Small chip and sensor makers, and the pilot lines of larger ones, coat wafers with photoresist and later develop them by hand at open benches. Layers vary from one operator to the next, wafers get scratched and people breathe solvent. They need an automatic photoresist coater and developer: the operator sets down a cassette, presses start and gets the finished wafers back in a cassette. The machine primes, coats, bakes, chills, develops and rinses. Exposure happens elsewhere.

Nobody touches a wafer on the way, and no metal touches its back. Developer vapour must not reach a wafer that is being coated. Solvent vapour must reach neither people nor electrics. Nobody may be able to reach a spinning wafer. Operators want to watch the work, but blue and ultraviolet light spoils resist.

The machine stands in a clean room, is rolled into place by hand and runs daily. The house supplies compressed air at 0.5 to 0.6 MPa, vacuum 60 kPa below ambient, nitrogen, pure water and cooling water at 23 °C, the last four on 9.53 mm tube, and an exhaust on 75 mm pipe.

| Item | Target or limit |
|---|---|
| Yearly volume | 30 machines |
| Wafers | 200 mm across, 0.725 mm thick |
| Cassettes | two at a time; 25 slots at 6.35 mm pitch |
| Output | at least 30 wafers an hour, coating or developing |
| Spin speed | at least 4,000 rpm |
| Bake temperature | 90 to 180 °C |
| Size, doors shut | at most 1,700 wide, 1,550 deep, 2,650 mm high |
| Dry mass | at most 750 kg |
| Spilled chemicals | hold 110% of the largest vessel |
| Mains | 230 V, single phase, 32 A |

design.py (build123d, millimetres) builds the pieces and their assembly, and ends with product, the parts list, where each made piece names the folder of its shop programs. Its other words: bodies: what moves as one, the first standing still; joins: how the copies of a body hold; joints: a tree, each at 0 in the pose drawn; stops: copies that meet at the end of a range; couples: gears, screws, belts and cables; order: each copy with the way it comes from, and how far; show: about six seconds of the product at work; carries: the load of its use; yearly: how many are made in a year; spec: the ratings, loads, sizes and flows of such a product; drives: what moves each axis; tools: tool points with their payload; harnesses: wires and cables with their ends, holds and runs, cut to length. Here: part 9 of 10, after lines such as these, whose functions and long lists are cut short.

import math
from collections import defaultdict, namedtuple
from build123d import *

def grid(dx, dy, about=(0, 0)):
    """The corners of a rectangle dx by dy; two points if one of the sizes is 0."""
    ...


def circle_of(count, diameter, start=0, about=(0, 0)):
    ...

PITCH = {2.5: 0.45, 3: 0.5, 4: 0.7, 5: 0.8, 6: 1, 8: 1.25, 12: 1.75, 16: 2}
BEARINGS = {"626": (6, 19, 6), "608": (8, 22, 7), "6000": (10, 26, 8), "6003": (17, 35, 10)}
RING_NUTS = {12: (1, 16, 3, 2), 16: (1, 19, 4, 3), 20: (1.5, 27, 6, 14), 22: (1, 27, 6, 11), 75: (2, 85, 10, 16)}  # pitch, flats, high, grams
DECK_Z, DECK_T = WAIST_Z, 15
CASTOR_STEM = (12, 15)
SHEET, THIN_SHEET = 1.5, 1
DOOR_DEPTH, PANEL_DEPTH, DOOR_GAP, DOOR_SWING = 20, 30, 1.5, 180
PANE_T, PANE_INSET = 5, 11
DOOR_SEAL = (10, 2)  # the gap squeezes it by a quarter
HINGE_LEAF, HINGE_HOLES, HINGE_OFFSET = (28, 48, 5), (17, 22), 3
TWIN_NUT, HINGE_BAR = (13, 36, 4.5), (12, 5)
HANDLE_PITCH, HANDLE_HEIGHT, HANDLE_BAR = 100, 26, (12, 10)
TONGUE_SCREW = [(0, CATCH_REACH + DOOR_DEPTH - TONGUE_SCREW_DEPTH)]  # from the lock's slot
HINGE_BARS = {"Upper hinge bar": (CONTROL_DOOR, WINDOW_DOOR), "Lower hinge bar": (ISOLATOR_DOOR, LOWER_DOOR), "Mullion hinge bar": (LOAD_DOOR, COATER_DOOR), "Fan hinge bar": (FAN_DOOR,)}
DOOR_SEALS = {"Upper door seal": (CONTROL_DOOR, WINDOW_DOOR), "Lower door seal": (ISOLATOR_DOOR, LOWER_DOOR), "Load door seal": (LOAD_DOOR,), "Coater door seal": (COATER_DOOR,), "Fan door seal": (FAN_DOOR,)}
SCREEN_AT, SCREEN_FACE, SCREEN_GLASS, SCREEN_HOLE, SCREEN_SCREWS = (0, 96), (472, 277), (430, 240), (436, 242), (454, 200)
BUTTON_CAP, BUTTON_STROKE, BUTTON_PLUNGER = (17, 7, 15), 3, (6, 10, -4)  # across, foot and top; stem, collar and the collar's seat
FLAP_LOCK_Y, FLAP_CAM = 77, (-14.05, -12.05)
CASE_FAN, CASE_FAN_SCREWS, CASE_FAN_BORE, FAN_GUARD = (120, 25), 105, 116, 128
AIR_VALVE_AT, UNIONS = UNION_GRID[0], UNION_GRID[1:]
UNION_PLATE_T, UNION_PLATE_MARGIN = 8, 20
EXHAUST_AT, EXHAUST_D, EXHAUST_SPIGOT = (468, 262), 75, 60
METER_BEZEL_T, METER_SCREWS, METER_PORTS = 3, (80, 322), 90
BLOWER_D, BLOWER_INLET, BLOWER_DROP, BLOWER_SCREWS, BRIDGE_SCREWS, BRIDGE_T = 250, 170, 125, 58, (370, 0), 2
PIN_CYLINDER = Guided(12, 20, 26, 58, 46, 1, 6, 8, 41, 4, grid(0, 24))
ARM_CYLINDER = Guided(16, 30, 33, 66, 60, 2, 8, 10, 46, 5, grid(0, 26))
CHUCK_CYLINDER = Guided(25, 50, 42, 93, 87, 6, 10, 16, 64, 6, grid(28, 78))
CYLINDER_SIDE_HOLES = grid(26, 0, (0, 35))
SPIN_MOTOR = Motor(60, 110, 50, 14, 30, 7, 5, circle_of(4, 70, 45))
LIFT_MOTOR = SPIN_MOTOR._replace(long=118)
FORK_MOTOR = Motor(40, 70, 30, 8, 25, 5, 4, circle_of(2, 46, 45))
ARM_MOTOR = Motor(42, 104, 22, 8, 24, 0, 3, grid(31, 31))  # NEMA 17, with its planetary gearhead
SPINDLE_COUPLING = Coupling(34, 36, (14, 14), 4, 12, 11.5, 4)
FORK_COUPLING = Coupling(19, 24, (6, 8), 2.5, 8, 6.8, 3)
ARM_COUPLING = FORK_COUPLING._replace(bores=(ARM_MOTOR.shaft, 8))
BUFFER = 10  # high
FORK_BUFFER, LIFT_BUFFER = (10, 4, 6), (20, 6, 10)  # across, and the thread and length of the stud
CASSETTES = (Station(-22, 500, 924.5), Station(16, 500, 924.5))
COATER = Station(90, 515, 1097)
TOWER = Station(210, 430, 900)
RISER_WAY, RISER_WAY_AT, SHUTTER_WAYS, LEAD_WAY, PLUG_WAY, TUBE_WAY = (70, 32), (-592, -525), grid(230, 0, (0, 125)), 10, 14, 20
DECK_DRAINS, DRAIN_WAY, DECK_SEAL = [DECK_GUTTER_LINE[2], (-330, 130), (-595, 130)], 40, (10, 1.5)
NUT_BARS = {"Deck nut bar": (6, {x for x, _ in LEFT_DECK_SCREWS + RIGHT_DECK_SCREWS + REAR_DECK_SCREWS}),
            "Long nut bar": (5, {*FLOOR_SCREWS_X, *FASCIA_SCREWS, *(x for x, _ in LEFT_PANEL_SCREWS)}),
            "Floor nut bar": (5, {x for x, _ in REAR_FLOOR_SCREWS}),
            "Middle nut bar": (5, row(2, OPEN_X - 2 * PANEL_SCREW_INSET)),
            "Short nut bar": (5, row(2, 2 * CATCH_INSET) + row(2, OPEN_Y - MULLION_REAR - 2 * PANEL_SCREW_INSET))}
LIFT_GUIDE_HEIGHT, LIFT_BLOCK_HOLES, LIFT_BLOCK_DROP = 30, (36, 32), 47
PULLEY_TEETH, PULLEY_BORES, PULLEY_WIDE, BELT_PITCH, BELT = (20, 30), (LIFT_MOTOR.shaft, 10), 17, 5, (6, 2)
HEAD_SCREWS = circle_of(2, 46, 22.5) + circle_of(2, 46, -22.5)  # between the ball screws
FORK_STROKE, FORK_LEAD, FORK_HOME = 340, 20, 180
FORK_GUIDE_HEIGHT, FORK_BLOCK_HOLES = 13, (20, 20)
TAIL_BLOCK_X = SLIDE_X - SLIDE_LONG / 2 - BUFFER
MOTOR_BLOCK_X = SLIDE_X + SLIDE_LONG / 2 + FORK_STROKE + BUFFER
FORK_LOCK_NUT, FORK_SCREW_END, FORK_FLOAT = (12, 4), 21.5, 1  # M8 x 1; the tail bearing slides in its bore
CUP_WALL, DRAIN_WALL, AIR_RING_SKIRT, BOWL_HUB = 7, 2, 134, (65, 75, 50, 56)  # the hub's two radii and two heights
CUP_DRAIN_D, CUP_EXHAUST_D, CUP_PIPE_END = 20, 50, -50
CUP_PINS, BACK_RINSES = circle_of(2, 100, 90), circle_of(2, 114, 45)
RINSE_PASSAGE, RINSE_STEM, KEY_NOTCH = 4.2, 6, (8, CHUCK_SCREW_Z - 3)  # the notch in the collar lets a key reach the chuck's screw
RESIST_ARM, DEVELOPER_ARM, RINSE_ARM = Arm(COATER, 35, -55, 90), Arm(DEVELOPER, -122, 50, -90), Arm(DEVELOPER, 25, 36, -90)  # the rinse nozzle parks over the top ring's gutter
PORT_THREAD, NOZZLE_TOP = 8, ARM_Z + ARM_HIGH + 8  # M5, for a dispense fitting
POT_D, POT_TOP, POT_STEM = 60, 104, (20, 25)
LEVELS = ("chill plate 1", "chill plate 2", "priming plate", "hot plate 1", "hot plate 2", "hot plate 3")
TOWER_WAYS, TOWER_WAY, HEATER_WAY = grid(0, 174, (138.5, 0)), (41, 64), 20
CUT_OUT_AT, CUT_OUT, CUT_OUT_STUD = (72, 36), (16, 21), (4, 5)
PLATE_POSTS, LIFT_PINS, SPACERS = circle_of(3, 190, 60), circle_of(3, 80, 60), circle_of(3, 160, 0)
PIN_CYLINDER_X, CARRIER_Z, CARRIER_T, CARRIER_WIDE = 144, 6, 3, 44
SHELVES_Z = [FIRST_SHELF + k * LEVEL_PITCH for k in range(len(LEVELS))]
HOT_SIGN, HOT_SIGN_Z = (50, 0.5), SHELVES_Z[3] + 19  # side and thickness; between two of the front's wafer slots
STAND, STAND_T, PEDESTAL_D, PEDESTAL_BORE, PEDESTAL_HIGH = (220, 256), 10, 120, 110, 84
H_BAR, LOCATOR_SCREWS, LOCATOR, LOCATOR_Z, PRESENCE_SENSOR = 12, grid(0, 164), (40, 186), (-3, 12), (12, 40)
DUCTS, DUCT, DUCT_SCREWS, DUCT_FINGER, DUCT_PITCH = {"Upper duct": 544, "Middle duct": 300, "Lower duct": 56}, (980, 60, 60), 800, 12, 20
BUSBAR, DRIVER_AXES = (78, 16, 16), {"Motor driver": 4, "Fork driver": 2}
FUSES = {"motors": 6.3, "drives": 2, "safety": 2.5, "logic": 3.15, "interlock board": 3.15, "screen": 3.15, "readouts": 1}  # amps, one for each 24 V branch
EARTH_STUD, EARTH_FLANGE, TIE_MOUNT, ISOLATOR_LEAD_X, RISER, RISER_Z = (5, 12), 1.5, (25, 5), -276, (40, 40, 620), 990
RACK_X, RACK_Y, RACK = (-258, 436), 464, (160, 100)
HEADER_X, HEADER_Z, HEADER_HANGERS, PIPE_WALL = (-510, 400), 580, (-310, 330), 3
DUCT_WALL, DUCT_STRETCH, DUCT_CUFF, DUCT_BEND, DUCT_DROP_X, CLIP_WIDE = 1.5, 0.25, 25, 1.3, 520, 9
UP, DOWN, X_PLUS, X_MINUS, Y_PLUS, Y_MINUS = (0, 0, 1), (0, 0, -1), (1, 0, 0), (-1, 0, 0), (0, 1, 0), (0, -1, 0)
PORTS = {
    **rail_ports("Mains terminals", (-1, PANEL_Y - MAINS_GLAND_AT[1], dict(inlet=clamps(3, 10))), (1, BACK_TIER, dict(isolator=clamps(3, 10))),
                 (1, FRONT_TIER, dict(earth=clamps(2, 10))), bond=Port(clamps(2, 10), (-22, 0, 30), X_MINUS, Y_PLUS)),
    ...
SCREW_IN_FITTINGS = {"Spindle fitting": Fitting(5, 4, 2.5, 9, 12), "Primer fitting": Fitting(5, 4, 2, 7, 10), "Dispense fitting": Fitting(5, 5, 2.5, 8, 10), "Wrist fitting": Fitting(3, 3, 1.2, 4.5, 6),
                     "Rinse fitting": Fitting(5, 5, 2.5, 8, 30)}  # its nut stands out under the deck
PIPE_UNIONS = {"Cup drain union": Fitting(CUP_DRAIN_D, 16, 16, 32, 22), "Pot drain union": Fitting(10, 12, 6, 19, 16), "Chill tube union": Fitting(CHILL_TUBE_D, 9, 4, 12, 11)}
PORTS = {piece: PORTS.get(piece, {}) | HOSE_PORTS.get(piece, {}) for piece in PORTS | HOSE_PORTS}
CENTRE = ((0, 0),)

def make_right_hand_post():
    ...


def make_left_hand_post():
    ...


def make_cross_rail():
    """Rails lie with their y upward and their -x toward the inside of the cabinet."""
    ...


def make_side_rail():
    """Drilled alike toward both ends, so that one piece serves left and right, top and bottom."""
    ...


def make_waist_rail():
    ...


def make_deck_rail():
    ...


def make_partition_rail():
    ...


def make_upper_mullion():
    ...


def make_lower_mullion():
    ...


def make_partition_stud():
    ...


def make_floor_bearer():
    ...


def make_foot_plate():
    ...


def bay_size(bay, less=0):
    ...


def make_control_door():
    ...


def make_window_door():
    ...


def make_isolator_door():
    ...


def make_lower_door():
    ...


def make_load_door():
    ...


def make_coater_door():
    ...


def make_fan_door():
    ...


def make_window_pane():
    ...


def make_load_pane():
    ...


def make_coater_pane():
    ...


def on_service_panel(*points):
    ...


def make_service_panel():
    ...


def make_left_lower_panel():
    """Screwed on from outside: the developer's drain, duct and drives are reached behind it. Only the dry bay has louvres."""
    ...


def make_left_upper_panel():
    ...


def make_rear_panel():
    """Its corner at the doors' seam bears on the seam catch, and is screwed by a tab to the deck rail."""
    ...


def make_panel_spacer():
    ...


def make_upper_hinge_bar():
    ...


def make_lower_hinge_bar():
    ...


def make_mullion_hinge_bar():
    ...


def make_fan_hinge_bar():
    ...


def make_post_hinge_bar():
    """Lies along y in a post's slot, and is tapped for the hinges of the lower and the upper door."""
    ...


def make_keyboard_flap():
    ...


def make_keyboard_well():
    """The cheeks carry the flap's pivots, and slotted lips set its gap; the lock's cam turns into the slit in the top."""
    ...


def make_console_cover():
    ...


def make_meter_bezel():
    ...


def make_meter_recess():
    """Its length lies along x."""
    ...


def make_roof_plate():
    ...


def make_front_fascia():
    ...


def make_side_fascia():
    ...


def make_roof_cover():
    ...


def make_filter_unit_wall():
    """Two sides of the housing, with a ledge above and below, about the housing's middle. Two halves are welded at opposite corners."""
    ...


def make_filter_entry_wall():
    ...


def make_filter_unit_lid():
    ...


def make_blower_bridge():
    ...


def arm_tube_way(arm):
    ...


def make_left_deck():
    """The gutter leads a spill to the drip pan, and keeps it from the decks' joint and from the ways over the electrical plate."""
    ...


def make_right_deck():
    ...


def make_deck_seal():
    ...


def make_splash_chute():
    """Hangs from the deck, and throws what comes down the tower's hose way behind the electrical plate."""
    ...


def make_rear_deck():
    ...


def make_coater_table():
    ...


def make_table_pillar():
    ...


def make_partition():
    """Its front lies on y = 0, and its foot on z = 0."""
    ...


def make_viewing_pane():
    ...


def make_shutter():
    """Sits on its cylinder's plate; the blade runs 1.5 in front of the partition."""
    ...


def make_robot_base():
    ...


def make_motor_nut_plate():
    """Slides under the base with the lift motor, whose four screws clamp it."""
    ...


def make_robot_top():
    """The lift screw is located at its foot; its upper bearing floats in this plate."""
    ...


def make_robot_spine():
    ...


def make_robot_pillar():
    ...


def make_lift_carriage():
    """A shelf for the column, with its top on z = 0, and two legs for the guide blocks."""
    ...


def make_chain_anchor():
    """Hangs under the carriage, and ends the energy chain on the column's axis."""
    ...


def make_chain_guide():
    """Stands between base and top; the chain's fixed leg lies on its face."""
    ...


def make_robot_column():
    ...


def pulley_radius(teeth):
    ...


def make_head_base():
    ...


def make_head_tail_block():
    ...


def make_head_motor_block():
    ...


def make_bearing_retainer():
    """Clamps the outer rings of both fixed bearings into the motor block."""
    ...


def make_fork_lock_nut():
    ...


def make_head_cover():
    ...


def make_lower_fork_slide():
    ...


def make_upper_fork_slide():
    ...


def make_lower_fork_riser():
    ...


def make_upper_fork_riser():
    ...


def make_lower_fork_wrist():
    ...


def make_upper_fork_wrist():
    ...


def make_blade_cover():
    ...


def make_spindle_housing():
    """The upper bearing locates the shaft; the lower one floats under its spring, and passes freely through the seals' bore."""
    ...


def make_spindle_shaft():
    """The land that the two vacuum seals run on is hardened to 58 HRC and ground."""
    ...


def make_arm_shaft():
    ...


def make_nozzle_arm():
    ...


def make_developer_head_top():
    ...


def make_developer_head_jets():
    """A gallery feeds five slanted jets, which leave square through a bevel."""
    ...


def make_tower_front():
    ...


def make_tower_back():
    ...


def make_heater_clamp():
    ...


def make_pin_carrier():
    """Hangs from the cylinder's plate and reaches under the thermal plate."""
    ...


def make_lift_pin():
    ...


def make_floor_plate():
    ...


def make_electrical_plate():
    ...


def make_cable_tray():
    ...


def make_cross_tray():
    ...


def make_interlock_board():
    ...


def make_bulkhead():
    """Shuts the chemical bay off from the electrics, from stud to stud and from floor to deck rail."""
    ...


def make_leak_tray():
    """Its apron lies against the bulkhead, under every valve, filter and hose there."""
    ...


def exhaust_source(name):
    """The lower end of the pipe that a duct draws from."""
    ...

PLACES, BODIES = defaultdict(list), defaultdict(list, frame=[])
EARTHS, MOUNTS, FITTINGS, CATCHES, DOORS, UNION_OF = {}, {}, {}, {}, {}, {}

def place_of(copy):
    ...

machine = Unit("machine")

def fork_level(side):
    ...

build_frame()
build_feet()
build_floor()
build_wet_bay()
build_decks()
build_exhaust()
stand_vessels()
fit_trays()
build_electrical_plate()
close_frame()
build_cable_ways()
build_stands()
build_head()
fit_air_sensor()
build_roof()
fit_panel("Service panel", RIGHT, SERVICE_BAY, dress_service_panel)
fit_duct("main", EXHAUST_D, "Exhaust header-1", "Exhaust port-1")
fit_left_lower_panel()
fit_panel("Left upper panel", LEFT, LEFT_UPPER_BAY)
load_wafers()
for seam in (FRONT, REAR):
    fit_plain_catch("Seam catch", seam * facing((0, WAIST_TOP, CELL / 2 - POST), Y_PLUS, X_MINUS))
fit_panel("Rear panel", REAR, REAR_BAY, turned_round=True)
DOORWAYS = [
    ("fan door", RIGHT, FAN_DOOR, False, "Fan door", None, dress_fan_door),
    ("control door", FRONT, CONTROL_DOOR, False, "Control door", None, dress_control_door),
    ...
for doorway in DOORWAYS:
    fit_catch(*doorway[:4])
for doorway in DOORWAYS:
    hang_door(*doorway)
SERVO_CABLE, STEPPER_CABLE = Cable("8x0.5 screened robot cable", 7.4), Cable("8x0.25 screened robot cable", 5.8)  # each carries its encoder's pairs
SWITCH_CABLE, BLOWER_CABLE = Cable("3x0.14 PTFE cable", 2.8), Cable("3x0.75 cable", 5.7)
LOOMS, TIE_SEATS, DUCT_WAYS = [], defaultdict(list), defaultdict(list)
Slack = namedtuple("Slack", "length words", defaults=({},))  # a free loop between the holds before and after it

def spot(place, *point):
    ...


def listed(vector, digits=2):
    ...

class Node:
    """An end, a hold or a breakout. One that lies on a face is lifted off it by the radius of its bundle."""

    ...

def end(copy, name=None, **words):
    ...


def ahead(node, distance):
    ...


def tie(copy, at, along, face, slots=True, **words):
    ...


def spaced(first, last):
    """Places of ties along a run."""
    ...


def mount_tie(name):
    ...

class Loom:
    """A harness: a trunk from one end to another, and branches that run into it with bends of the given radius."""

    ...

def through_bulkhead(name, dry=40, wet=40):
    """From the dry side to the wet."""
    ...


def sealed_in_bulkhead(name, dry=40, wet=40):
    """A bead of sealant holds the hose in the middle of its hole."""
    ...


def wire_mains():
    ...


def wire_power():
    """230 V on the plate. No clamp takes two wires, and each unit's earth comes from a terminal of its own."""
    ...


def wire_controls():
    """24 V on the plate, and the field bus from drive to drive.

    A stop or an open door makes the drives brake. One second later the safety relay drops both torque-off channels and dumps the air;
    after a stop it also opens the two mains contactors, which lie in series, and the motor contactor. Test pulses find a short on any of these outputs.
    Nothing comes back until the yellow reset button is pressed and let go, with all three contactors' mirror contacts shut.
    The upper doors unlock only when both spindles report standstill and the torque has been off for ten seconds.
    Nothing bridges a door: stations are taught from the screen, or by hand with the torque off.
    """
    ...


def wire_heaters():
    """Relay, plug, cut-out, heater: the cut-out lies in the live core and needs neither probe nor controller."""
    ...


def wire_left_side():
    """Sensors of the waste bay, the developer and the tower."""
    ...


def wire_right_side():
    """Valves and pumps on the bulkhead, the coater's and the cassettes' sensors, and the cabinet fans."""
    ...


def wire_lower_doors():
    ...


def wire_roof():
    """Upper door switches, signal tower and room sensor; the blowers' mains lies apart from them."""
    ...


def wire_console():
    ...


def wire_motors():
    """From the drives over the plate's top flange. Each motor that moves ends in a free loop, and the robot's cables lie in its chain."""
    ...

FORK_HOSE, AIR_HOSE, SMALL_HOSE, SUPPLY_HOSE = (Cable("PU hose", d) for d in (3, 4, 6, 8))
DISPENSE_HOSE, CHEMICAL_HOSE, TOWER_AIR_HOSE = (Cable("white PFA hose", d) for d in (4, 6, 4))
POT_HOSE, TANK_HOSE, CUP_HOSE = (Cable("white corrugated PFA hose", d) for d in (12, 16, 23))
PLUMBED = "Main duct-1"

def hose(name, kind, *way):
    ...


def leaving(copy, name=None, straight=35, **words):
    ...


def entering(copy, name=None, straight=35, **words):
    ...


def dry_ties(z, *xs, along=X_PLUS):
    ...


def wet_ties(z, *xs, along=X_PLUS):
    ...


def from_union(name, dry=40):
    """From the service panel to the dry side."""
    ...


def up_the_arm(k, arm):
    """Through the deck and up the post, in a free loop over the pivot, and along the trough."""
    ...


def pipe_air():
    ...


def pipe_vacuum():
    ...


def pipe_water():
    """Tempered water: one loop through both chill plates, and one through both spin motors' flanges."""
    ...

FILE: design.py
def pipe_chemicals():
    """Dry nitrogen, on three branches that check valves keep apart, presses out developer and solvent at 0.15 MPa and bubbles through the primer at 0.02."""
    inlet = end("Nitrogen manifold-1", "inlet")
    hose("nitrogen inlet", SUPPLY_HOSE, *from_union("nitrogen"), (505, 150, 392), *dry_ties(392, 440, 345), (310, 170, 392), ahead(inlet, 45), inlet)
    hose("solvent gas", CHEMICAL_HOSE, *leaving("Nitrogen manifold-1", "solvent", 120), (195, 410, 330), (190, 440, 490), *entering("Canister-3", "gas in", 50))
    for name, canister, port, z in (("developer", "Canister-1", "gas in", 215), ("primer", "Canister-2", "dip tube", 238)):
        above, mouth = entering(canister, port, 70)
        ties = [tie("Vessel rack-1", (x, RACK_Y - RACK[0] / 2, z), X_MINUS, Y_MINUS) for x in spaced(90, mouth.at.X + 75)]
        hose(f"{name} gas", CHEMICAL_HOSE, *leaving("Nitrogen manifold-1", name, 70), (135, 370, z), *ties, (mouth.at.X + 22, 378, z), (mouth.at.X + 22, 385, above.Z), above, mouth)
    for name, source, block, port in (("solvent", ("Canister-3", "dip tube"), 2, 2), ("primer", ("Canister-2", "gas out"), 2, 3), ("developer", ("Canister-1", "dip tube"), 1, 1)):
        (start, above), (below, valve) = leaving(*source), entering(f"Chemical valves-{block}", f"inlet {port}", 45)
        hose(name, CHEMICAL_HOSE, start, above, above + Vector(0, -90, 0), below + Vector(0, 80, 0), below, valve)
    water, resist = end("Chemical valves-1", "inlet 2"), end("Chemical valves-2", "inlet 1")
    hose("rinse water", CHEMICAL_HOSE, *leaving(UNION_OF["rinse water"], "inside", 61), (560, 200, 280), *wet_ties(280, *spaced(480, -120)), (water.at.X, water.at.Y, 280), water)
    line = ["Resist pump-1", "Resist filter-1", "Buffer tank-1", "Resist pump-2", "Resist filter-2"]
    hose("resist 1", CHEMICAL_HOSE, *leaving("Resist bottle-1", straight=110), (106, 300, 510), (106, 295, 585), *entering(line[0], "inlet"))
    for k, (a, b) in enumerate(zip(line, line[1:]), 2):
        hose(f"resist {k}", CHEMICAL_HOSE, *leaving(a, "outlet"), *entering(b, "inlet"))
    hose("resist 6", CHEMICAL_HOSE, *leaving(line[-1], "outlet"), (512, 285, 582), (500, 270, 355), (460, 200, 355), *wet_ties(355, 370, 280, 135, 60), (resist.at.X, resist.at.Y, 355), resist)

    valves, nozzle = [end("Chemical valves-2", f"valve {k}") for k in (1, 2, 3)], end("Nozzle-2")
    gather = wet_ties(625, valves[1].at.X, along=UP)
    loom = Loom("coater lines", valves[1], Slack(119), *gather, (valves[1].at.X, 190, 665), (60, 275, 680), (155, 310, 700), (155, 480, 700), (*arm_tube_way(RESIST_ARM), 740),
                *up_the_arm(3, RESIST_ARM), ahead(nozzle, 30), nozzle, radius=16, after=PLUMBED)
    for valve in valves[::2]:
        loom.lay([valve, Slack(123), *gather])
    loom.hose(valves[0], nozzle, DISPENSE_HOSE)
    edge_rinse, last_tie = end("Edge nozzle-1"), [item for item in loom.legs[0] if isinstance(item, Node)][-2]
    loom.lay([edge_rinse, ahead(edge_rinse, 22), *[spot(place_of("Nozzle arm-3"), x, 0, z) for x, z in ((190, 54), (175, 8))], last_tie])
    loom.hose(valves[1], edge_rinse, DISPENSE_HOSE)
    for k, way in ((1, [(-75, 430, 880), (-60, 500, 740), (100, 480, 700)]), (2, [(70, 290, 880), (100, 290, 750)])):
        loom.hose(valves[2], loom.branch(*leaving("Bowl-2", f"rinse {k}", 25, after=FITTINGS["Bowl-2", f"rinse {k}"]), *way, back=True), DISPENSE_HOSE)

    valves, head = [end("Chemical valves-1", f"valve {k}") for k in (1, 2, 3)], end("Developer head top-1")
    loom = Loom("developer lines", valves[0], ahead(valves[0], 75), *wet_ties(582, -255), (-300, 195, 582), (-305, 245, 610), *through_bulkhead("developer lines", 60, 60)[::-1], (-320, 20, 700), (-330, -60, 780),
                mount_tie("left deck 1"), (-330, -240, 782), mount_tie("left deck 2"), (-520, -250, 775), (-570, -290, 725), *up_the_arm(1, DEVELOPER_ARM), ahead(head, 30), head, radius=16, after=PLUMBED)
    for valve in valves[1:]:
        loom.branch(valve, ahead(valve, 50))
    loom.hose(valves[0], head, DISPENSE_HOSE)
    loom.hose(valves[1], loom.branch(*leaving("Nozzle-1", straight=28), *up_the_arm(2, RINSE_ARM)[::-1], back=True), DISPENSE_HOSE)
    for k, way in ((1, [(-510, -90, 750), (-400, -90, 755)]), (2, [(-370, 10, 745)])):
        loom.hose(valves[2], loom.branch(*leaving("Bowl-1", f"rinse {k}", 25, after=FITTINGS["Bowl-1", f"rinse {k}"]), *way, back=True), DISPENSE_HOSE)


def pipe_drains():
    """Developer goes to the first tank, and solvent to the second."""
    beside_duct = Node("band", (exhaust_source("tower")[0] - CUP_EXHAUST_D / 2 - DUCT_WALL, -30, HEADER_Z), Y_PLUS, X_MINUS, by="tape", on="Tower duct-1")
    hose("developer drain", CUP_HOSE, *leaving("Drain pipe-1", straight=108), (-620, -60, 585), *sealed_in_bulkhead("developer drain", 60, 60), (-597, 400, 560), *entering("Waste tank-1", "cup", 95))
    hose("coater drain", CUP_HOSE, *leaving("Drain pipe-2", straight=40), (-225, 405, 775), (-265, 460, 660), *entering("Waste tank-2", "cup", 100))
    hose("developer pot drain", POT_HOSE, *leaving("Park pot-1", straight=60), beside_duct.at + Vector(-6, -90, 0), beside_duct,
         *through_bulkhead("pot drain", 60, 160), *entering("Waste tank-1", "pot", 65))
    hose("resist pot drain", POT_HOSE, *leaving("Park pot-2", straight=34), (225, 300, 760), (225, 430, 640), (100, 450, 590), *entering("Waste tank-2", "pot", 80))
    hose("developer waste", TANK_HOSE, *leaving("Waste tank-1", "outlet", 95), Slack(188), *wet_ties(240, -380, -100, 180, 460), (560, 192, 237), *entering("Drain valve-1", straight=50))
    hose("solvent waste", TANK_HOSE, *leaving("Waste tank-2", "outlet", 70), *wet_ties(218, -180, 110, 400), (490, 192, 216), *entering("Drain valve-2", straight=100))


for lay_looms in (wire_mains, wire_power, wire_controls, wire_heaters, wire_left_side, wire_right_side, wire_lower_doors, wire_roof, wire_console, wire_motors,
                  pipe_air, pipe_vacuum, pipe_water, pipe_chemicals, pipe_drains):
    lay_looms()
HARNESSES = [loom.harness() for loom in LOOMS]


# ================================================================ what each piece is
WHITE, SILVER, STAINLESS, AMBER = "#e9eaea paint", "aluminium", "stainless steel", "#d9a000 clear"
MADE = {
    ("aluminium 6063-T6", SILVER): ["Right hand post", "Left hand post", "Cross rail", "Side rail", "Waist rail", "Deck rail", "Partition rail",
                                    "Upper mullion", "Lower mullion", "Partition stud", "Floor bearer"],
    ("mild steel S235", "zinc steel"): ["Foot plate", "Motor nut plate", "Post hinge bar", *HINGE_BARS, *NUT_BARS],
    ("steel DC01", WHITE): ["Control door", "Window door", "Isolator door", "Lower door", "Load door", "Coater door", "Fan door", "Service panel",
                            "Left lower panel", "Left upper panel", "Rear panel", "Keyboard well", "Console cover", "Front fascia", "Side fascia"],
    ("steel DC01", "#d0d1d3 paint"): ["Keyboard flap"],
    ("galvanised steel DX51D", "zinc steel"): ["Electrical plate", "Cable tray", "Cross tray"],
    ("FR4", "green plastic"): ["Interlock board"],
    ("aluminium 5052-H32", WHITE): ["Roof cover", "Filter unit wall", "Filter entry wall", "Filter unit lid"],
    ("aluminium 5052-H32", SILVER): ["Roof plate", "Blower bridge", "Pin carrier"],
    ("acrylic", AMBER): ["Window pane", "Load pane", "Coater pane"],
    ("acrylic", "clear"): ["Viewing pane"],
    ("stainless steel 304", STAINLESS): ["Floor plate", "Bulkhead", "Leak tray", "Leak tray end", "Leak tray wing", "Vessel rack", "Partition", "Shutter", "Meter bezel", "Meter recess", "Head cover", "Blade cover",
                                         "Chain anchor", "Chain guide", "Tower front", "Tower back", "Heater clamp", "Exhaust stack", "Oven vent", "Arm shaft", "Nozzle arm", "Filter clamp", "Splash chute", "Bearing retainer"],
    ("stainless steel 316", STAINLESS): ["Developer head top", "Developer head jets"],
    ("stainless steel 440C", STAINLESS): ["Spindle shaft"],
    ("aluminium 6061-T6", SILVER): ["Left deck", "Right deck", "Rear deck", "Coater table", "Table pillar", "Robot base", "Robot top", "Robot spine", "Robot pillar",
                                    "Lift carriage", "Robot column", "Head base", "Head tail block", "Head motor block", "Lower fork slide", "Upper fork slide",
                                    "Lower fork riser", "Upper fork riser", "Lower fork wrist", "Upper fork wrist", "Spindle housing", "Motor adaptor",
                                    "Spin motor flange", "Arm post", "Arm motor plate", "Tower wall", "Tower top", "Thermal shelf", "Cassette stand", "Pedestal", "Union plate", "Panel spacer"],
    ("aluminium 6061-T6", "dark grey anodised aluminium"): ["Hot plate", "Chill plate", "Oven ring", "Priming ring", "Oven lid"],
    ("copper", "copper"): ["Chill tube"],
    ("ceramic Al2O3", "#f1ecdc plastic"): ["Fork blade"],
    ("PEEK", "#b9a98c plastic"): ["Spin chuck", "Plate post", "Lift pin", "Lid shim"],
    ("PP", "white plastic"): ["Bowl", "Air ring", "Top ring", "Drain pipe", "Exhaust pipe", "Park pot", "Pot lid", "Exhaust header", "Header plug", "Bay pipe", "Tower pan"],
    ("PTFE", "white plastic"): ["Nozzle", "Edge nozzle", "Back rinse nozzle"],
    ("acetal (POM)", "white plastic"): ["Cassette locator", "Centring nest", "Spindle bush"],
}
WETTED = ["Bowl", "Air ring", "Top ring", "Drain pipe", "Spin chuck", "Nozzle", "Edge nozzle", "Back rinse nozzle", "Developer head top", "Developer head jets", "Park pot", "Pot lid"]


def tapped(d, mouth, end):
    return {"male": False, "d": d, "pitch": PITCH[d], "from": list(mouth), "to": list(end)}


def thread(d, span, at=CENTRE, pitch=None, male=False):
    return [{"male": male, "d": d, "pitch": pitch or PITCH[d], "from": [x, y, span[0]], "to": [x, y, span[1]]} for x, y in at]


def bought(name, finish, grams=None, threads=None, **words):
    return {"bought": name, "finish": finish, **({"grams": grams} if grams else {}), **({"threads": threads} if threads else {}), **words}


def cylinder_parts(piece, c, grams, finish=SILVER, grade=""):
    name, face = f"guided air cylinder, bore {c.bore}, stroke {c.stroke}, with end cushions, two reed switches, and a meter-out speed controller with pilot-operated check valve and throttled hand vent on each port{grade}", c.long + c.gap
    side = [tapped(5, (c.thick / 2, y, z), (c.thick / 2 - 10, y, z)) for y, z in CYLINDER_SIDE_HOLES if c is ARM_CYLINDER]
    return {f"{piece} body": bought(name, finish, grams[0], thread(c.screw, (0, 10), c.holes) + side),
            f"{piece} rods": bought(name, "steel" if finish == SILVER else finish, grams[1], thread(c.screw, (face + c.plate, face), c.holes))}


def motor_parts(piece, name, m, grams):
    return {f"{piece} case": bought(name, "black paint", grams[0], None if m.flange else thread(m.screw, (0, -6), m.holes)), f"{piece} shaft": bought(name, "steel", grams[1])}


def coupling_part(c, grams):
    return bought(f"clamp coupling {c.d}, bores {c.bores[0]} and {c.bores[1]}, with two M{c.screw} clamp screws", SILVER, grams)


def pulley_part(teeth, bore, grams):
    return bought(f"toothed pulley 5M, {teeth} teeth, bore {bore}", SILVER, grams, [tapped(4, (pulley_radius(teeth), 0, PULLEY_WIDE / 2), (bore / 2, 0, PULLEY_WIDE / 2))])


def unit_parts(name, parts):
    return {piece: bought(name, *words) for piece, words in parts.items()}


BLACK, GREY, RED, YELLOW = "#1e1f21 plastic", "#b4b6b8 plastic", "#d81e22 plastic", "#e6b800 plastic"
SCREW_STANDARDS = {"Cap screw": "ISO4762", "Button screw": "ISO7380", "Countersunk screw": "ISO10642", "Set screw": "ISO4026", "Tapping screw": "TAPPING", "Dowel pin": "ISO2338"}
BOUGHT = {
    **{piece: bought(piece.replace(kind, standard), STAINLESS) for piece in PLACES for kind, standard in SCREW_STANDARDS.items() if piece.startswith(kind)},
    **{f"Bearing {number} {ring} ring": {"bought": f"BEARING {number}"} for number in BEARINGS for ring in ("inner", "outer")},
    **{f"Hammer nut M{d}": bought(f"hammer nut M{d} for slot 8", "zinc steel", 4, thread(d, (0, -5))) for d in (5, 6)},
    **{f"Ring nut M{d}": bought(f"panel nut M{d}x{pitch}", "white plastic" if d > 50 else STAINLESS, grams, thread(d, (0, high), pitch=pitch)) for d, (pitch, flats, high, grams) in RING_NUTS.items()},
    **{f"Nut M{d}": bought(f"ISO4032 M{d}", STAINLESS) for d in (4, 5)},
    "Thin nut M16": bought("ISO4035 M16", "zinc steel"),
    "Clinch nut M5": bought("CLINCH M5", "zinc steel"),
    "Friction washer": bought("NYLON M5", "white plastic"),
    "Weld stud": bought("weld stud M4x8", "steel", 1, thread(4, (1, 8), male=True), material="mild steel S235"),
    "Earth stud": bought("flanged earthing weld stud M5x12", "steel", 3, thread(EARTH_STUD[0], (EARTH_FLANGE, EARTH_STUD[1]), male=True), material="mild steel S235"),
    **{piece: bought(f"self-adhesive skinned EPDM foam strip {DOOR_SEAL[0]} x {DOOR_SEAL[1]}, {2 * sum(bay_size(doors[0].bay)):.0f} long", "black rubber", 12, material="foam") for piece, doors in DOOR_SEALS.items()},
    "Twin nut": bought("twin slot nut 2 x M5 for slot 8", "zinc steel", 15, thread(5, (0, -TWIN_NUT[2]), grid(0, HINGE_HOLES[1]))),
    "Frame bracket": bought("die-cast gusset bracket 40 x 40", SILVER, 45),
    **unit_parts("levelling foot M16, 104 across, 15 kN", {"Levelling foot": ("chrome", 900, thread(16, (50, 150), male=True)), "Foot pad": ("black rubber", 35)}),
    **unit_parts("swivel castor 65 with M12 stem and double ball race, 250 kg", {"Castor stem": ("zinc steel", 170, thread(CASTOR_STEM[0], (0, CASTOR_STEM[1]), male=True)),
                                                                                 "Castor fork": ("zinc steel", 260), "Castor wheel": (BLACK, 110)}),
    **unit_parts("surface hinge 56 x 48", {"Hinge frame leaf": (SILVER, 45), "Hinge door leaf": (SILVER, 40)}),
    "Door handle": bought("bow handle, 100 between holes", "chrome", 50, thread(4, (0, 13), grid(0, HANDLE_PITCH))),
    "Door catch": bought("magnetic door catch 30 N with coded interlock switch 24 V", GREY, 60),
    "Door magnet": bought("coded magnet for a door catch", GREY, 12),
    "Guard lock": bought("guard locking switch 500 N, spring-locked, released by a solenoid 24 V 3 W, two channels, 30 N latch", RED, 220),
    "Lock tongue": bought("coded tongue for a guard lock", STAINLESS, 45, thread(4, (DOOR_GAP + SHEET + 1, PANE_INSET - 0.5), TONGUE_SCREW)),
    "Corner catch": bought("magnetic door catch 15 N with a quarter-turn clip for slot 8", GREY, 40),
    "Seam catch": bought("magnetic catch for meeting doors, 15 N each, with a quarter-turn clip for slot 8", GREY, 150),
    "Temperature controller": bought("temperature controller 48 x 48, Pt100, 24 V 3 W", "#39404e plastic", 120),
    **unit_parts("panel computer with 19.5 inch touch screen, 24 V 45 W", {"Touch screen": ("#3c3d40 paint", 4300, thread(4, (0, 6), grid(*SCREEN_SCREWS))), "Screen glass": ("#dfe4ec plastic", 400)}),
    **unit_parts("lit push button 16 mm with spring return, 24 V", {"Button body": ("chrome", 16, thread(16, (0, -14), pitch=1, male=True)), "White button cap": ("white plastic", 1),
                                                                    "Yellow button cap": ("#a89020 plastic", 1), "Green button cap": ("#2f8a34 plastic", 1)}),
    **unit_parts("mushroom stop switch 22 mm, latching, two break contacts", {"Stop switch": (RED, 45, thread(22, (0, -16), pitch=1, male=True)), "Stop mushroom": (RED, 12)}),
    "Emergency guard": bought("guard for an emergency stop, 90 x 62", YELLOW, 35),
    **unit_parts("rotary isolator switch handle, lockable", {"Isolator plate": (GREY, 50, thread(22, (0, -16), pitch=1, male=True)), "Isolator legend": ("#b8862c plastic", 8), "Isolator knob": (RED, 30)}),
    "Isolator switch": bought("load isolator 2 x 40 A, 230 V, single-hole fixing", GREY, 180, thread(22, (0, -22), pitch=1)),
    **unit_parts("axial fan 120 x 25 with motor, 24 V 4 W", {"Cabinet fan frame": (BLACK, 120, thread(4, (0, -8), grid(CASE_FAN_SCREWS, CASE_FAN_SCREWS))), "Cabinet fan rotor": (BLACK, 60)}),
    "Fan guard": bought("finger guard for a 120 fan", BLACK, 35),
    **{piece: bought(f"screw-in fitting M{f.d} with gasket, for a hose of {d}", STAINLESS, threads=thread(f.d, (0, -f.deep), male=True), material="stainless steel 316")
       for (piece, f), d in zip(SCREW_IN_FITTINGS.items(), (SMALL_HOSE.d, DISPENSE_HOSE.d, DISPENSE_HOSE.d, FORK_HOSE.d, DISPENSE_HOSE.d))},
    **{piece: bought(f"compression union {PIPE_UNIONS[piece].d} to {kind.d}", finish, material=material)
       for piece, kind, finish, material in (("Cup drain union", CUP_HOSE, "white plastic", "PP"), ("Pot drain union", POT_HOSE, "white plastic", "PP"), ("Chill tube union", SMALL_HOSE, "brass", "brass"))},
    "Bulkhead union": bought("stainless bulkhead union for 9.53 tube", STAINLESS, 110, thread(20, (0, -16), pitch=1.5, male=True)),
    "Check union": bought("stainless bulkhead union for 9.53 tube, with non-return poppet", STAINLESS, 110, thread(20, (0, -16), pitch=1.5, male=True)),
    "Water valve": bought("spring-closed solenoid valve for pure water, bore 5, 24 V 2 W, with tube stub", BLACK, 90),
    **unit_parts("stainless bulkhead ball valve, bore 7", {"Air valve": (STAINLESS, 170, thread(20, (0, -16), pitch=1.5, male=True)), "Air valve lever": (BLACK, 6)}),
    **unit_parts("stainless bulkhead ball valve, bore 11", {"Drain valve": (STAINLESS, 290, thread(20, (0, -16), pitch=1.5, male=True)), "Drain valve lever": (BLACK, 9)}),
    "Pressure gauge": bought("digital pressure switch 1 MPa, 24 V", "#8c8e90 plastic", 45, thread(20, (0, -16), pitch=1.5, male=True)),
    **unit_parts("PP bulkhead connector 75 with dust cap", {"Exhaust port": ("white plastic", 45, thread(EXHAUST_D, (0, -EXHAUST_SPIGOT), pitch=2, male=True)), "Exhaust cap": ("white plastic", 6)}),
    "Flow meter": bought("float flow meter 0.5 to 4 L/min with needle valve", GREY, 150, thread(12, (0, -16), grid(0, METER_PORTS), 1, True)),
    "Air sensor": bought("temperature and humidity transmitter 24 V 1 W", GREY, 120),
    **unit_parts("quarter-turn cam lock 12 mm", {"Flap lock barrel": ("chrome", 8, thread(12, (0, -12), pitch=1, male=True)), "Flap lock plug": ("chrome", 5, thread(3, (FLAP_CAM[0], -6)))}),
    "Flap lock cam": bought("straight cam 40 for a cam lock", "zinc steel", 8),
    "Keyboard": bought("compact USB keyboard with touch pad, on a steel plate with two ears", BLACK, 480),
    **unit_parts("EC motor impeller 250, 230 V 100 W", {"Blower motor": (SILVER, 1300, thread(4, (0, 10), circle_of(3, BLOWER_SCREWS))), "Blower wheel": (BLACK, 900)}),
    "Air filter": bought("ULPA filter U15, 520 x 520 x 75 as clamped, with a foam gasket 10 x 6", "white plastic", 3500),
    **unit_parts("signal tower 56, three colours, 24 V 4 W, on a pole", {"Signal pole": ("chrome", 380), "Red signal lens": (RED, 45), "Amber signal lens": ("#d89020 plastic", 45), "Green signal lens": ("#36a42e plastic", 45)}),
    **cylinder_parts("Pin cylinder", PIN_CYLINDER, (150, 50), grade=", all heat-resistant to 150 C, with FKM seals and metal fittings"),
    **cylinder_parts("Arm cylinder", ARM_CYLINDER, (260, 140)),
    **cylinder_parts("Shutter cylinder", ARM_CYLINDER, (260, 140), "dark grey paint"),
    **cylinder_parts("Chuck cylinder", CHUCK_CYLINDER, (750, 520)),
    **motor_parts("Spin motor", "AC servo motor 400 W, 6000 rpm, 230 V", SPIN_MOTOR, (1225, 75)),
    **motor_parts("Lift motor", "AC servo motor 200 W with brake, 230 V", LIFT_MOTOR, (1325, 75)),
    **motor_parts("Fork motor", "brushless servo motor 50 W, 48 V", FORK_MOTOR, (315, 25)),
    **motor_parts("Arm motor", "closed-loop stepper gear motor NEMA 17, planetary 10:1, 3.6 N m at the output, backlash 5 arcmin, 24 V 1.5 A", ARM_MOTOR, (700, 30)),
    **unit_parts("hollow-shaft servo actuator with strain wave reducer 100:1, 24 V 60 W", {"Turn actuator case": ("black paint", 1100), "Turn actuator output": ("steel", 350, thread(4, (13, 3), HEAD_SCREWS))}),
    **unit_parts("linear guide 20 x 580", {"Lift rail": ("steel", 1280), "Lift guide block": ("steel", 300, thread(5, (LIFT_GUIDE_HEIGHT, LIFT_GUIDE_HEIGHT - 7.5), grid(*LIFT_BLOCK_HOLES)))}),
    **unit_parts("miniature linear guide 12 x 395", {"Fork rail": ("steel", 255), "Fork guide block": ("steel", 54, thread(3, (FORK_GUIDE_HEIGHT, FORK_GUIDE_HEIGHT - 4.5), grid(*FORK_BLOCK_HOLES)))}),
    **unit_parts("ball screw 16 x 10 with machined ends", {"Lift ball screw": ("steel", 900), "Lift ball nut": ("steel", 210)}),
    **unit_parts("ball screw 10 x 20 with machined ends", {"Fork ball screw": ("steel", 250, thread(8, [MOTOR_BLOCK_X - TAIL_BLOCK_X + BEARINGS["608"][2] + z for z in (-1, FORK_LOCK_NUT[1])], pitch=1, male=True)),
                                                           "Fork ball nut": ("steel", 70)}),
    "Fork lock nut": bought("slotted lock nut M8x1", "steel", 2, thread(8, (0, FORK_LOCK_NUT[1]), pitch=1)),
    **unit_parts("flanged fixed bearing unit, bore 12", {"Screw support housing": ("blackened steel", 160), "Screw support race": ("steel", 50)}),
    "Motor pulley": pulley_part(PULLEY_TEETH[0], PULLEY_BORES[0], 28),
    "Screw pulley": pulley_part(PULLEY_TEETH[1], PULLEY_BORES[1], 75),
    "Lift belt": bought("toothed belt 375-5M, 6 wide", "black rubber", 7.5, material="rubber CR"),
    **{piece: bought(f"polyurethane buffer {d} x {BUFFER} with M{stud} stud", "black rubber", grams, thread(stud, (0, -stud_long), male=True))
       for piece, (d, stud, stud_long), grams in (("Buffer", FORK_BUFFER, 2), ("Lift buffer", LIFT_BUFFER, 8))},
    "Spindle coupling": coupling_part(SPINDLE_COUPLING, 69),
    "Fork coupling": coupling_part(FORK_COUPLING, 14),
    "Arm coupling": coupling_part(ARM_COUPLING, 15),
    "Spindle lock nut": bought("slotted lock nut KM3", "steel", 13, thread(17, (0, 5), pitch=1)),
    "Shaft seal": bought("FKM lip seal 15 x 37 x 7, lip faced with PTFE to run dry", "black rubber", 7, material="rubber FKM"),
    "Preload spring": bought("bearing preload wave washer for a bore of 35, free height 5, 50 N at 3", "steel", 0.7, material="spring steel", flexible=True),
    "Chuck O ring": bought("ORING 7.5x1.5", "black rubber", material="rubber FFKM"),
    "Arm bush": bought("polymer plain bush 16 x 18 x 15", YELLOW, 1),
    "Heater": bought("mica heater in an earthed steel sheath, 230 V 800 W with thermal fuse", "#9a9488 plastic", 170),
    "Thermal cut-out": bought("ceramic bimetal thermal cut-out on an M4 stud, opens at 230 C, manual reset, 250 V 10 A", "white plastic", 12, thread(CUT_OUT_STUD[0], (0, CUT_OUT_STUD[1]), male=True)),
    "Plate seal": bought("O-ring 209 x 3, FKM", "black rubber", 9, material="rubber FKM"),
    "Proximity spacer": bought("polyimide spacer pin 3 x 3", "#8a5a1c plastic", 0.03),
    "Cassette": bought("wafer cassette 200 mm, 25 slots", "clear", 620, material="PP", prop=True),
    "Wafer": bought("silicon wafer 200 mm", "#6a7080 paint", 53, prop=True),
    "Upper mounting rail": bought("top-hat rail 35 x 7.5 x 790", "zinc steel", 262),
    "Lower mounting rail": bought("top-hat rail 35 x 7.5 x 980", "zinc steel", 325),
    "Board carrier": bought("rail-mount board carrier profile 108", "#3f8a4a plastic", 140, material="PVC"),
    "Board carrier end": bought("end plate for a board carrier profile 108", "#3f8a4a plastic", 3, material="PA6"),
    "Riser duct": bought(f"self-adhesive wiring duct {RISER[0]} x {RISER[1]} with lid", GREY, 200, material="PVC"),
    **{piece: bought("energy chain 12 x 25 inside, bend radius 55, 22 links, with end brackets", BLACK, grams, material="PA6") for piece, grams in (("Energy chain", 70), ("Chain end", 4))},
    "Column wiper": bought("rod wiper 100 x 110 x 7, PU", "black rubber", 12, material="rubber PU"),
    "Oven seal": bought("FKM face lip seal 230 x 240, free height 4.5", "black rubber", 9, material="rubber FKM"),
    "Pin seal": bought("FKM lip seal 4 x 10 x 3, lip faced with PTFE to run dry", "black rubber", 0.3, material="rubber FKM"),
    "Deck seal": bought(f"self-adhesive skinned EPDM foam strip {DECK_SEAL[0]} x {DECK_SEAL[1]}", "black rubber", 3, material="foam"),
    "Heater grommet": bought(f"sealing grommet for a bore of {HEATER_WAY} and twelve wires", "black rubber", 3, material="silicone"),
    "Hot surface sign": bought(f"self-adhesive aluminium hot-surface sign, side {HOT_SIGN[0]}, heat-resistant to 150 C", "#e6b800 paint", 1.5),
    "Developer head seal": bought("O-ring 24.5 x 2, FFKM", "black rubber", 0.5, material="rubber FFKM"),
    **{f"{name} grommet": bought(f"sealing grommet for a hole of {LEAD_WAY} in sheet of {t}, bore {BLOWER_CABLE.d}", "black rubber", 0.6, material="rubber EPDM") for name, t in (("Blower", SHEET), ("Bridge", BRIDGE_T))},
    "Keyboard grommet": bought("open grommet for a hole of 25, bore 20", "black rubber", 1.5, material="rubber EPDM"),
    "Bulkhead grommet": bought("grommet for a hole of 18 in sheet of 2, bore 13", "black rubber", 1, material="rubber EPDM"),
    "Tie mount": bought("self-adhesive cable tie mount 25 x 25", "white plastic", 2, material="ABS"),
    **{f"{name} cable bushing": bought(f"snap-in strain relief bushing for a cable of {kind.d}", BLACK, 2, material="PA6") for name, kind in (("Servo", SERVO_CABLE), ("Stepper", STEPPER_CABLE))},
    **{piece: bought(f"slotted wiring duct 60 x 60 with lid, {piece.split()[0].lower()} length", GREY, 520) for piece in DUCTS},
    "Servo drive": bought("servo drive 230 V, to 400 W, with two-channel safe torque off, standstill signal and brake output", BLACK, 900),
    "Main breaker": bought("residual-current breaker 2 x 32 A, 30 mA", "white plastic", 220),
    "Branch breaker": bought("circuit breaker 1 + N, 230 V, with plug-in line terminals; one each of 10, 16, 2 and 4 A, in this order", "white plastic", 120),
    "Busbar": bought("insulated plug-in comb busbar 1 + N, 63 A, four ways, with feed terminal", GREY, 60),
    "Contactor": bought("contactor 32 A with mirror contact, coil 24 V", GREY, 540),
    "Safety relay": bought("configurable safety relay 24 V: two-channel inputs, monitored reset, contactor feedback, tested and delayed outputs", YELLOW, 320),
    "Power supply": bought("power supply 230 V to 24 V 480 W", SILVER, 1100),
    "Heater relay": bought("four-channel solid-state relay 230 V, 15 A each, with heat sink", BLACK, 950),
    "Logic controller": bought("modular programmable controller 24 V 12 W, 128 points", "#3c3d40 plastic", 1100),
    **{piece: bought(f"{axes}-axis motor driver 24 to 48 V, 4 A each, with two-channel safe torque off", BLACK, 180 * axes) for piece, axes in DRIVER_AXES.items()},
    "Mains terminals": bought("block of rail terminals 10 mm2, with earth terminals", GREY, 130),

    "Load terminals": bought("strip of 20 two-tier rail terminals 4 mm2, with bridges and earth terminals", GREY, 320),
    "Terminal strip": bought("strip of 28 two-tier rail terminals 4 mm2, with fuses: " + ", ".join(f"{name} {amps} A" for name, amps in FUSES.items()), GREY, 300),
    "Motor contactor": bought("DC contactor 24 V 20 A with mirror contact, coil 24 V", GREY, 210),
    "Fork supply": bought("power supply 230 V to 48 V 150 W", SILVER, 600),
    "Exhaust switch": bought("low-pressure switch 50 to 500 Pa, 24 V", BLACK, 60, thread(12, (0, -10), male=True)),
    "Waste tank": bought("conductive HDPE waste tank 5.5 L with sloped full-drain floor, skirt and level switch 24 V", "white plastic", 600),
    "Canister": bought("stainless pressure canister 3 L, 0.5 MPa, with low-level float switch 24 V", STAINLESS, 2480),
    "Resist bottle": bought("amber glass resist bottle 1 L", "#5a3410 plastic", 520),
    "Resist pump": bought("PTFE diaphragm dispense pump 10 mL, 24 V 15 W", "white plastic", 1500),
    "Resist filter": bought("PFA resist filter capsule 0.05 um with head", "white plastic", 260),
    "Buffer tank": bought("PFA buffer tank 200 mL with three level sensors", "white plastic", 380),
    "Valve island": bought("valve island, 14 solenoid valves 24 V 0.4 W", GREY, 1300),
    "Air regulator": bought("air service unit G1/4: filter regulator with gauge, and soft-start dump valve 24 V 2 W", GREY, 720),
    "Nitrogen manifold": bought("manifold of three nitrogen regulators 0.01 to 0.2 MPa, each with gauge, check valve, relief valve 0.3 MPa and venting shut-off solenoid valve 24 V 1 W", GREY, 1350),
    "Chemical valves": bought("PTFE block of four spring-closed solenoid valves, each with suck-back and a lockable flow needle, 24 V 3 W each", "white plastic", 650),
    "Vacuum valves": bought("block of four vacuum solenoid valves with pressure switches, 24 V 1 W each", GREY, 480),
    "Mains gland": bought("cable gland M20 for 10 to 14", GREY, 12, thread(20, (0, -10), pitch=1.5, male=True)),
    "Leak sensor": bought("optical leak sensor in PFA, 24 V", "white plastic", 20),
    "Drip pan": bought("PP spill tray 520 x 440 x 30", "white plastic", 420, material="PP"),
    "Presence sensor": bought("capacitive proximity sensor M12, range 4, 24 V", STAINLESS, 20, thread(PRESENCE_SENSOR[0], (PRESENCE_SENSOR[1], 0), pitch=1, male=True)),
    "Mapping sensor": bought("reflective wafer mapping sensor, 24 V", BLACK, 25),
    "Temperature probe": bought("Pt100 probe 3 x 40", STAINLESS, 2),
    **unit_parts("PP butterfly damper 50 with detent knob", {"Damper body": (GREY, 50), "Damper flap": (BLACK, 9)}),
    **{f"{name} duct": bought(f"flexible exhaust duct {d} for solvent fumes", GREY, material="rubber EPDM")
       for name, d in (("Coater", CUP_EXHAUST_D), ("Developer", CUP_EXHAUST_D), ("Tower", CUP_EXHAUST_D), ("Main", EXHAUST_D))},
    **{f"Duct clip {d}": bought(f"worm-drive hose clip for {d}, band 9 x 0.7", STAINLESS, material="stainless steel 304", flexible=True) for d in (CUP_EXHAUST_D, EXHAUST_D)},
    "Pipe hanger": bought("pipe clip 75 on an M8 stud", "zinc steel", 200, thread(8, (DECK_Z - 3 - HEADER_Z, EXHAUST_D), male=True)),
}
BOUGHT["Damper body"]["material"] = "PP"
BOUGHT["Dispense fitting"] |= bought("PFA screw-in compression fitting M5 with gasket, for a hose of 4", "white plastic", material="PFA")
BOUGHT["Rinse fitting"] |= bought("long PFA screw-in compression fitting M5 with gasket, for a hose of 4", "white plastic", material="PFA")
PIECES = {piece: {"folder": piece.lower().replace(" ", "_"), "material": material, "finish": finish} for (material, finish), pieces in MADE.items() for piece in pieces}
PIECES["Lift pin"]["threads"] = thread(3, (CARRIER_Z + CARRIER_T, CARRIER_Z - 1), male=True)
PIECES["Park pot"]["threads"] = thread(POT_STEM[0], (0, -POT_STEM[1]), pitch=1.5, male=True)
PIECES["Back rinse nozzle"]["threads"] = thread(5, (BOWL_HUB[-1], BOWL_HUB[-1] - RINSE_STEM), male=True)
PIECES["Bowl"]["threads"] = thread(5, (BOWL_HUB[-1], BOWL_HUB[-1] - PORT_THREAD), BACK_RINSES)
PIECES["Pin carrier"]["threads"] = thread(3, (CARRIER_Z + CARRIER_T, CARRIER_Z), LIFT_PINS)
PIECES["Cassette stand"]["threads"] = thread(PRESENCE_SENSOR[0], (0, -STAND_T), pitch=1)
PIECES["Union plate"]["threads"] = thread(20, (0, -UNION_PLATE_T), on_service_panel(*UNIONS), pitch=1.5)


def copies(piece, part):
    return [place * part for place in PLACES[piece]]


def flow(of, bar, bore, *mouths):
    """Each mouth is a copy and a point on it."""
    return {"of": of, "bar": bar, "bore": bore, **{word: listed(spot(place_of(copy), *point)) for word, (copy, point) in zip(("in", "out"), mouths)}}


def inside_port(copy, name):
    port = PORTS[copy.rpartition("-")[0]][name]
    return copy, Vector(port.at) - Vector(port.out) * 2


def visit(station, side, rise=0):
    """Turn and lift at which a fork faces a station."""
    return {"turn": station.angle, "lift": station.z + rise - fork_level(side)}


def working_cycle():
    def arms(motion, resist, developer, rinse):
        return {f"resist arm {motion}": resist, f"developer arm {motion}": developer, f"rinse arm {motion}": rinse}

    def spindles(motion, value):
        return {f"coater {motion}": value, f"developer {motion}": value}

    def pins(value):
        return {f"{level} pins": value for level in LEVELS}

    up, top_level = ARM_CYLINDER.stroke, SHELVES_Z[-1] - SHELVES_Z[0]
    steps = [
        (0.6, {"air valve": 90, "load door": 120, "front window door": 135, "reset button": BUTTON_STROKE}),
        (0.5, {**visit(CASSETTES[0], 1, -2), **arms("lift", up, up, 0), "reset button": 0}),
        (0.6, {"lower fork": CASSETTES[0].radius - FORK_HOME, **arms("swing", RESIST_ARM.swing, DEVELOPER_ARM.swing, 0)}),
        (0.6, {"lower fork": 0, **arms("lift", 0, 0, 0), **spindles("spin", 360)}),
        (1.3, {**visit(TOWER, -1, top_level + 1), **pins(PIN_CYLINDER.stroke), **arms("lift", up, up, up), **spindles("spin", 1440)}),
        (0.5, {"upper fork": TOWER.radius - FORK_HOME, **arms("swing", 0, 0, 0), **spindles("spin", 2160)}),
        (0.5, {"upper fork": 0, **arms("swing", 0, 0, RINSE_ARM.swing), **arms("lift", 0, 0, up), **spindles("spin", 2880)}),
        (0.8, {**visit(COATER, 1, -3), **pins(0), **arms("swing", 0, 0, 0), "shutter": -up, "coater chuck lift": CHUCK_CYLINDER.stroke}),
        (0.6, {"lower fork": COATER.radius - FORK_HOME, **arms("lift", 0, 0, 0), **spindles("chuck lift", CHUCK_CYLINDER.stroke)}),
        (0.6, {"lower fork": 0}),
        (0.7, {"turn": 0, "lift": 0, "shutter": 0, **spindles("chuck lift", 0)}),
        (0.6, {"air valve": 0, "load door": 0, "front window door": 0}),
    ]
    fans = ("front blower", "rear blower", "cabinet fan 1", "cabinet fan 2")
    return [{"move": {**move, **dict.fromkeys(fans, 360 * k)}, "seconds": seconds} for k, (seconds, move) in enumerate(steps, 1)]


if __name__ == "__main__":
    assembly = Compound(children=[
        *copies("Right hand post", make_right_hand_post()),  # Right hand post
        *copies("Left hand post", make_left_hand_post()),  # Left hand post
        *copies("Cross rail", make_cross_rail()),  # Cross rail
        *copies("Side rail", make_side_rail()),  # Side rail
        *copies("Waist rail", make_waist_rail()),  # Waist rail
        *copies("Deck rail", make_deck_rail()),  # Deck rail
        *copies("Partition rail", make_partition_rail()),  # Partition rail
        *copies("Upper mullion", make_upper_mullion()),  # Upper mullion
        *copies("Lower mullion", make_lower_mullion()),  # Lower mullion
        *copies("Partition stud", make_partition_stud()),  # Partition stud
        *copies("Floor bearer", make_floor_bearer()),  # Floor bearer
        *copies("Foot plate", make_foot_plate()),  # Foot plate
        *copies("Upper hinge bar", make_upper_hinge_bar()),  # Upper hinge bar
        *copies("Lower hinge bar", make_lower_hinge_bar()),  # Lower hinge bar
        *copies("Mullion hinge bar", make_mullion_hinge_bar()),  # Mullion hinge bar
        *copies("Fan hinge bar", make_fan_hinge_bar()),  # Fan hinge bar
        *copies("Post hinge bar", make_post_hinge_bar()),  # Post hinge bar
        *copies("Control door", make_control_door()),  # Control door
        *copies("Window door", make_window_door()),  # Window door
        *copies("Isolator door", make_isolator_door()),  # Isolator door
        *copies("Lower door", make_lower_door()),  # Lower door
        *copies("Load door", make_load_door()),  # Load door
        *copies("Coater door", make_coater_door()),  # Coater door
        *copies("Fan door", make_fan_door()),  # Fan door
        *copies("Service panel", make_service_panel()),  # Service panel
        *copies("Left lower panel", make_left_lower_panel()),  # Left lower panel
        *copies("Left upper panel", make_left_upper_panel()),  # Left upper panel
        *copies("Rear panel", make_rear_panel()),  # Rear panel
        *copies("Panel spacer", make_panel_spacer()),  # Panel spacer
        *copies("Keyboard well", make_keyboard_well()),  # Keyboard well
        *copies("Console cover", make_console_cover()),  # Console cover
        *copies("Front fascia", make_front_fascia()),  # Front fascia
        *copies("Side fascia", make_side_fascia()),  # Side fascia
        *copies("Keyboard flap", make_keyboard_flap()),  # Keyboard flap
        *copies("Electrical plate", make_electrical_plate()),  # Electrical plate
        *copies("Cable tray", make_cable_tray()),  # Cable tray
        *copies("Cross tray", make_cross_tray()),  # Cross tray
        *copies("Interlock board", make_interlock_board()),  # Interlock board
        *copies("Chain anchor", make_chain_anchor()),  # Chain anchor
        *copies("Chain guide", make_chain_guide()),  # Chain guide
        *copies("Filter entry wall", make_filter_entry_wall()),  # Filter entry wall
        *copies("Roof cover", make_roof_cover()),  # Roof cover
        *copies("Filter unit wall", make_filter_unit_wall()),  # Filter unit wall
        *copies("Filter unit lid", make_filter_unit_lid()),  # Filter unit lid
        *copies("Roof plate", make_roof_plate()),  # Roof plate
        *copies("Blower bridge", make_blower_bridge()),  # Blower bridge
        *copies("Window pane", make_window_pane()),  # Window pane
        *copies("Load pane", make_load_pane()),  # Load pane
        *copies("Coater pane", make_coater_pane()),  # Coater pane
        *copies("Viewing pane", make_viewing_pane()),  # Viewing pane
        *copies("Floor plate", make_floor_plate()),  # Floor plate
        *copies("Bulkhead", make_bulkhead()),  # Bulkhead
        *copies("Leak tray", make_leak_tray()),  # Leak tray
        *copies("Partition", make_partition()),  # Partition
        *copies("Shutter", make_shutter()),  # Shutter
        *copies("Meter bezel", make_meter_bezel()),  # Meter bezel
        *copies("Meter recess", make_meter_recess()),  # Meter recess
        *copies("Head cover", make_head_cover()),  # Head cover
        *copies("Blade cover", make_blade_cover()),  # Blade cover
        *copies("Tower front", make_tower_front()),  # Tower front
        *copies("Tower back", make_tower_back()),  # Tower back
        *copies("Heater clamp", make_heater_clamp()),  # Heater clamp
        *copies("Pin carrier", make_pin_carrier()),  # Pin carrier
        *copies("Lift pin", make_lift_pin()),  # Lift pin
        *copies("Arm shaft", make_arm_shaft()),  # Arm shaft
        *copies("Nozzle arm", make_nozzle_arm()),  # Nozzle arm
        *copies("Spindle shaft", make_spindle_shaft()),  # Spindle shaft
        *copies("Developer head top", make_developer_head_top()),  # Developer head top
        *copies("Developer head jets", make_developer_head_jets()),  # Developer head jets
        *copies("Left deck", make_left_deck()),  # Left deck
        *copies("Right deck", make_right_deck()),  # Right deck
        *copies("Deck seal", make_deck_seal()),  # Deck seal
        *copies("Splash chute", make_splash_chute()),  # Splash chute
        *copies("Rear deck", make_rear_deck()),  # Rear deck
        *copies("Coater table", make_coater_table()),  # Coater table
        *copies("Table pillar", make_table_pillar()),  # Table pillar
        *copies("Robot base", make_robot_base()),  # Robot base
        *copies("Motor nut plate", make_motor_nut_plate()),  # Motor nut plate
        *copies("Robot top", make_robot_top()),  # Robot top
        *copies("Robot spine", make_robot_spine()),  # Robot spine
        *copies("Robot pillar", make_robot_pillar()),  # Robot pillar
        *copies("Lift carriage", make_lift_carriage()),  # Lift carriage
        *copies("Robot column", make_robot_column()),  # Robot column
        *copies("Head base", make_head_base()),  # Head base
        *copies("Head tail block", make_head_tail_block()),  # Head tail block
        *copies("Head motor block", make_head_motor_block()),  # Head motor block
        *copies("Bearing retainer", make_bearing_retainer()),  # Bearing retainer
        *copies("Fork lock nut", make_fork_lock_nut()),  # Fork lock nut
        *copies("Lower fork slide", make_lower_fork_slide()),  # Lower fork slide
        *copies("Upper fork slide", make_upper_fork_slide()),  # Upper fork slide
        *copies("Lower fork riser", make_lower_fork_riser()),  # Lower fork riser
        *copies("Upper fork riser", make_upper_fork_riser()),  # Upper fork riser
        *copies("Lower fork wrist", make_lower_fork_wrist()),  # Lower fork wrist
        *copies("Upper fork wrist", make_upper_fork_wrist()),  # Upper fork wrist
        *copies("Spindle housing", make_spindle_housing()),  # Spindle housing
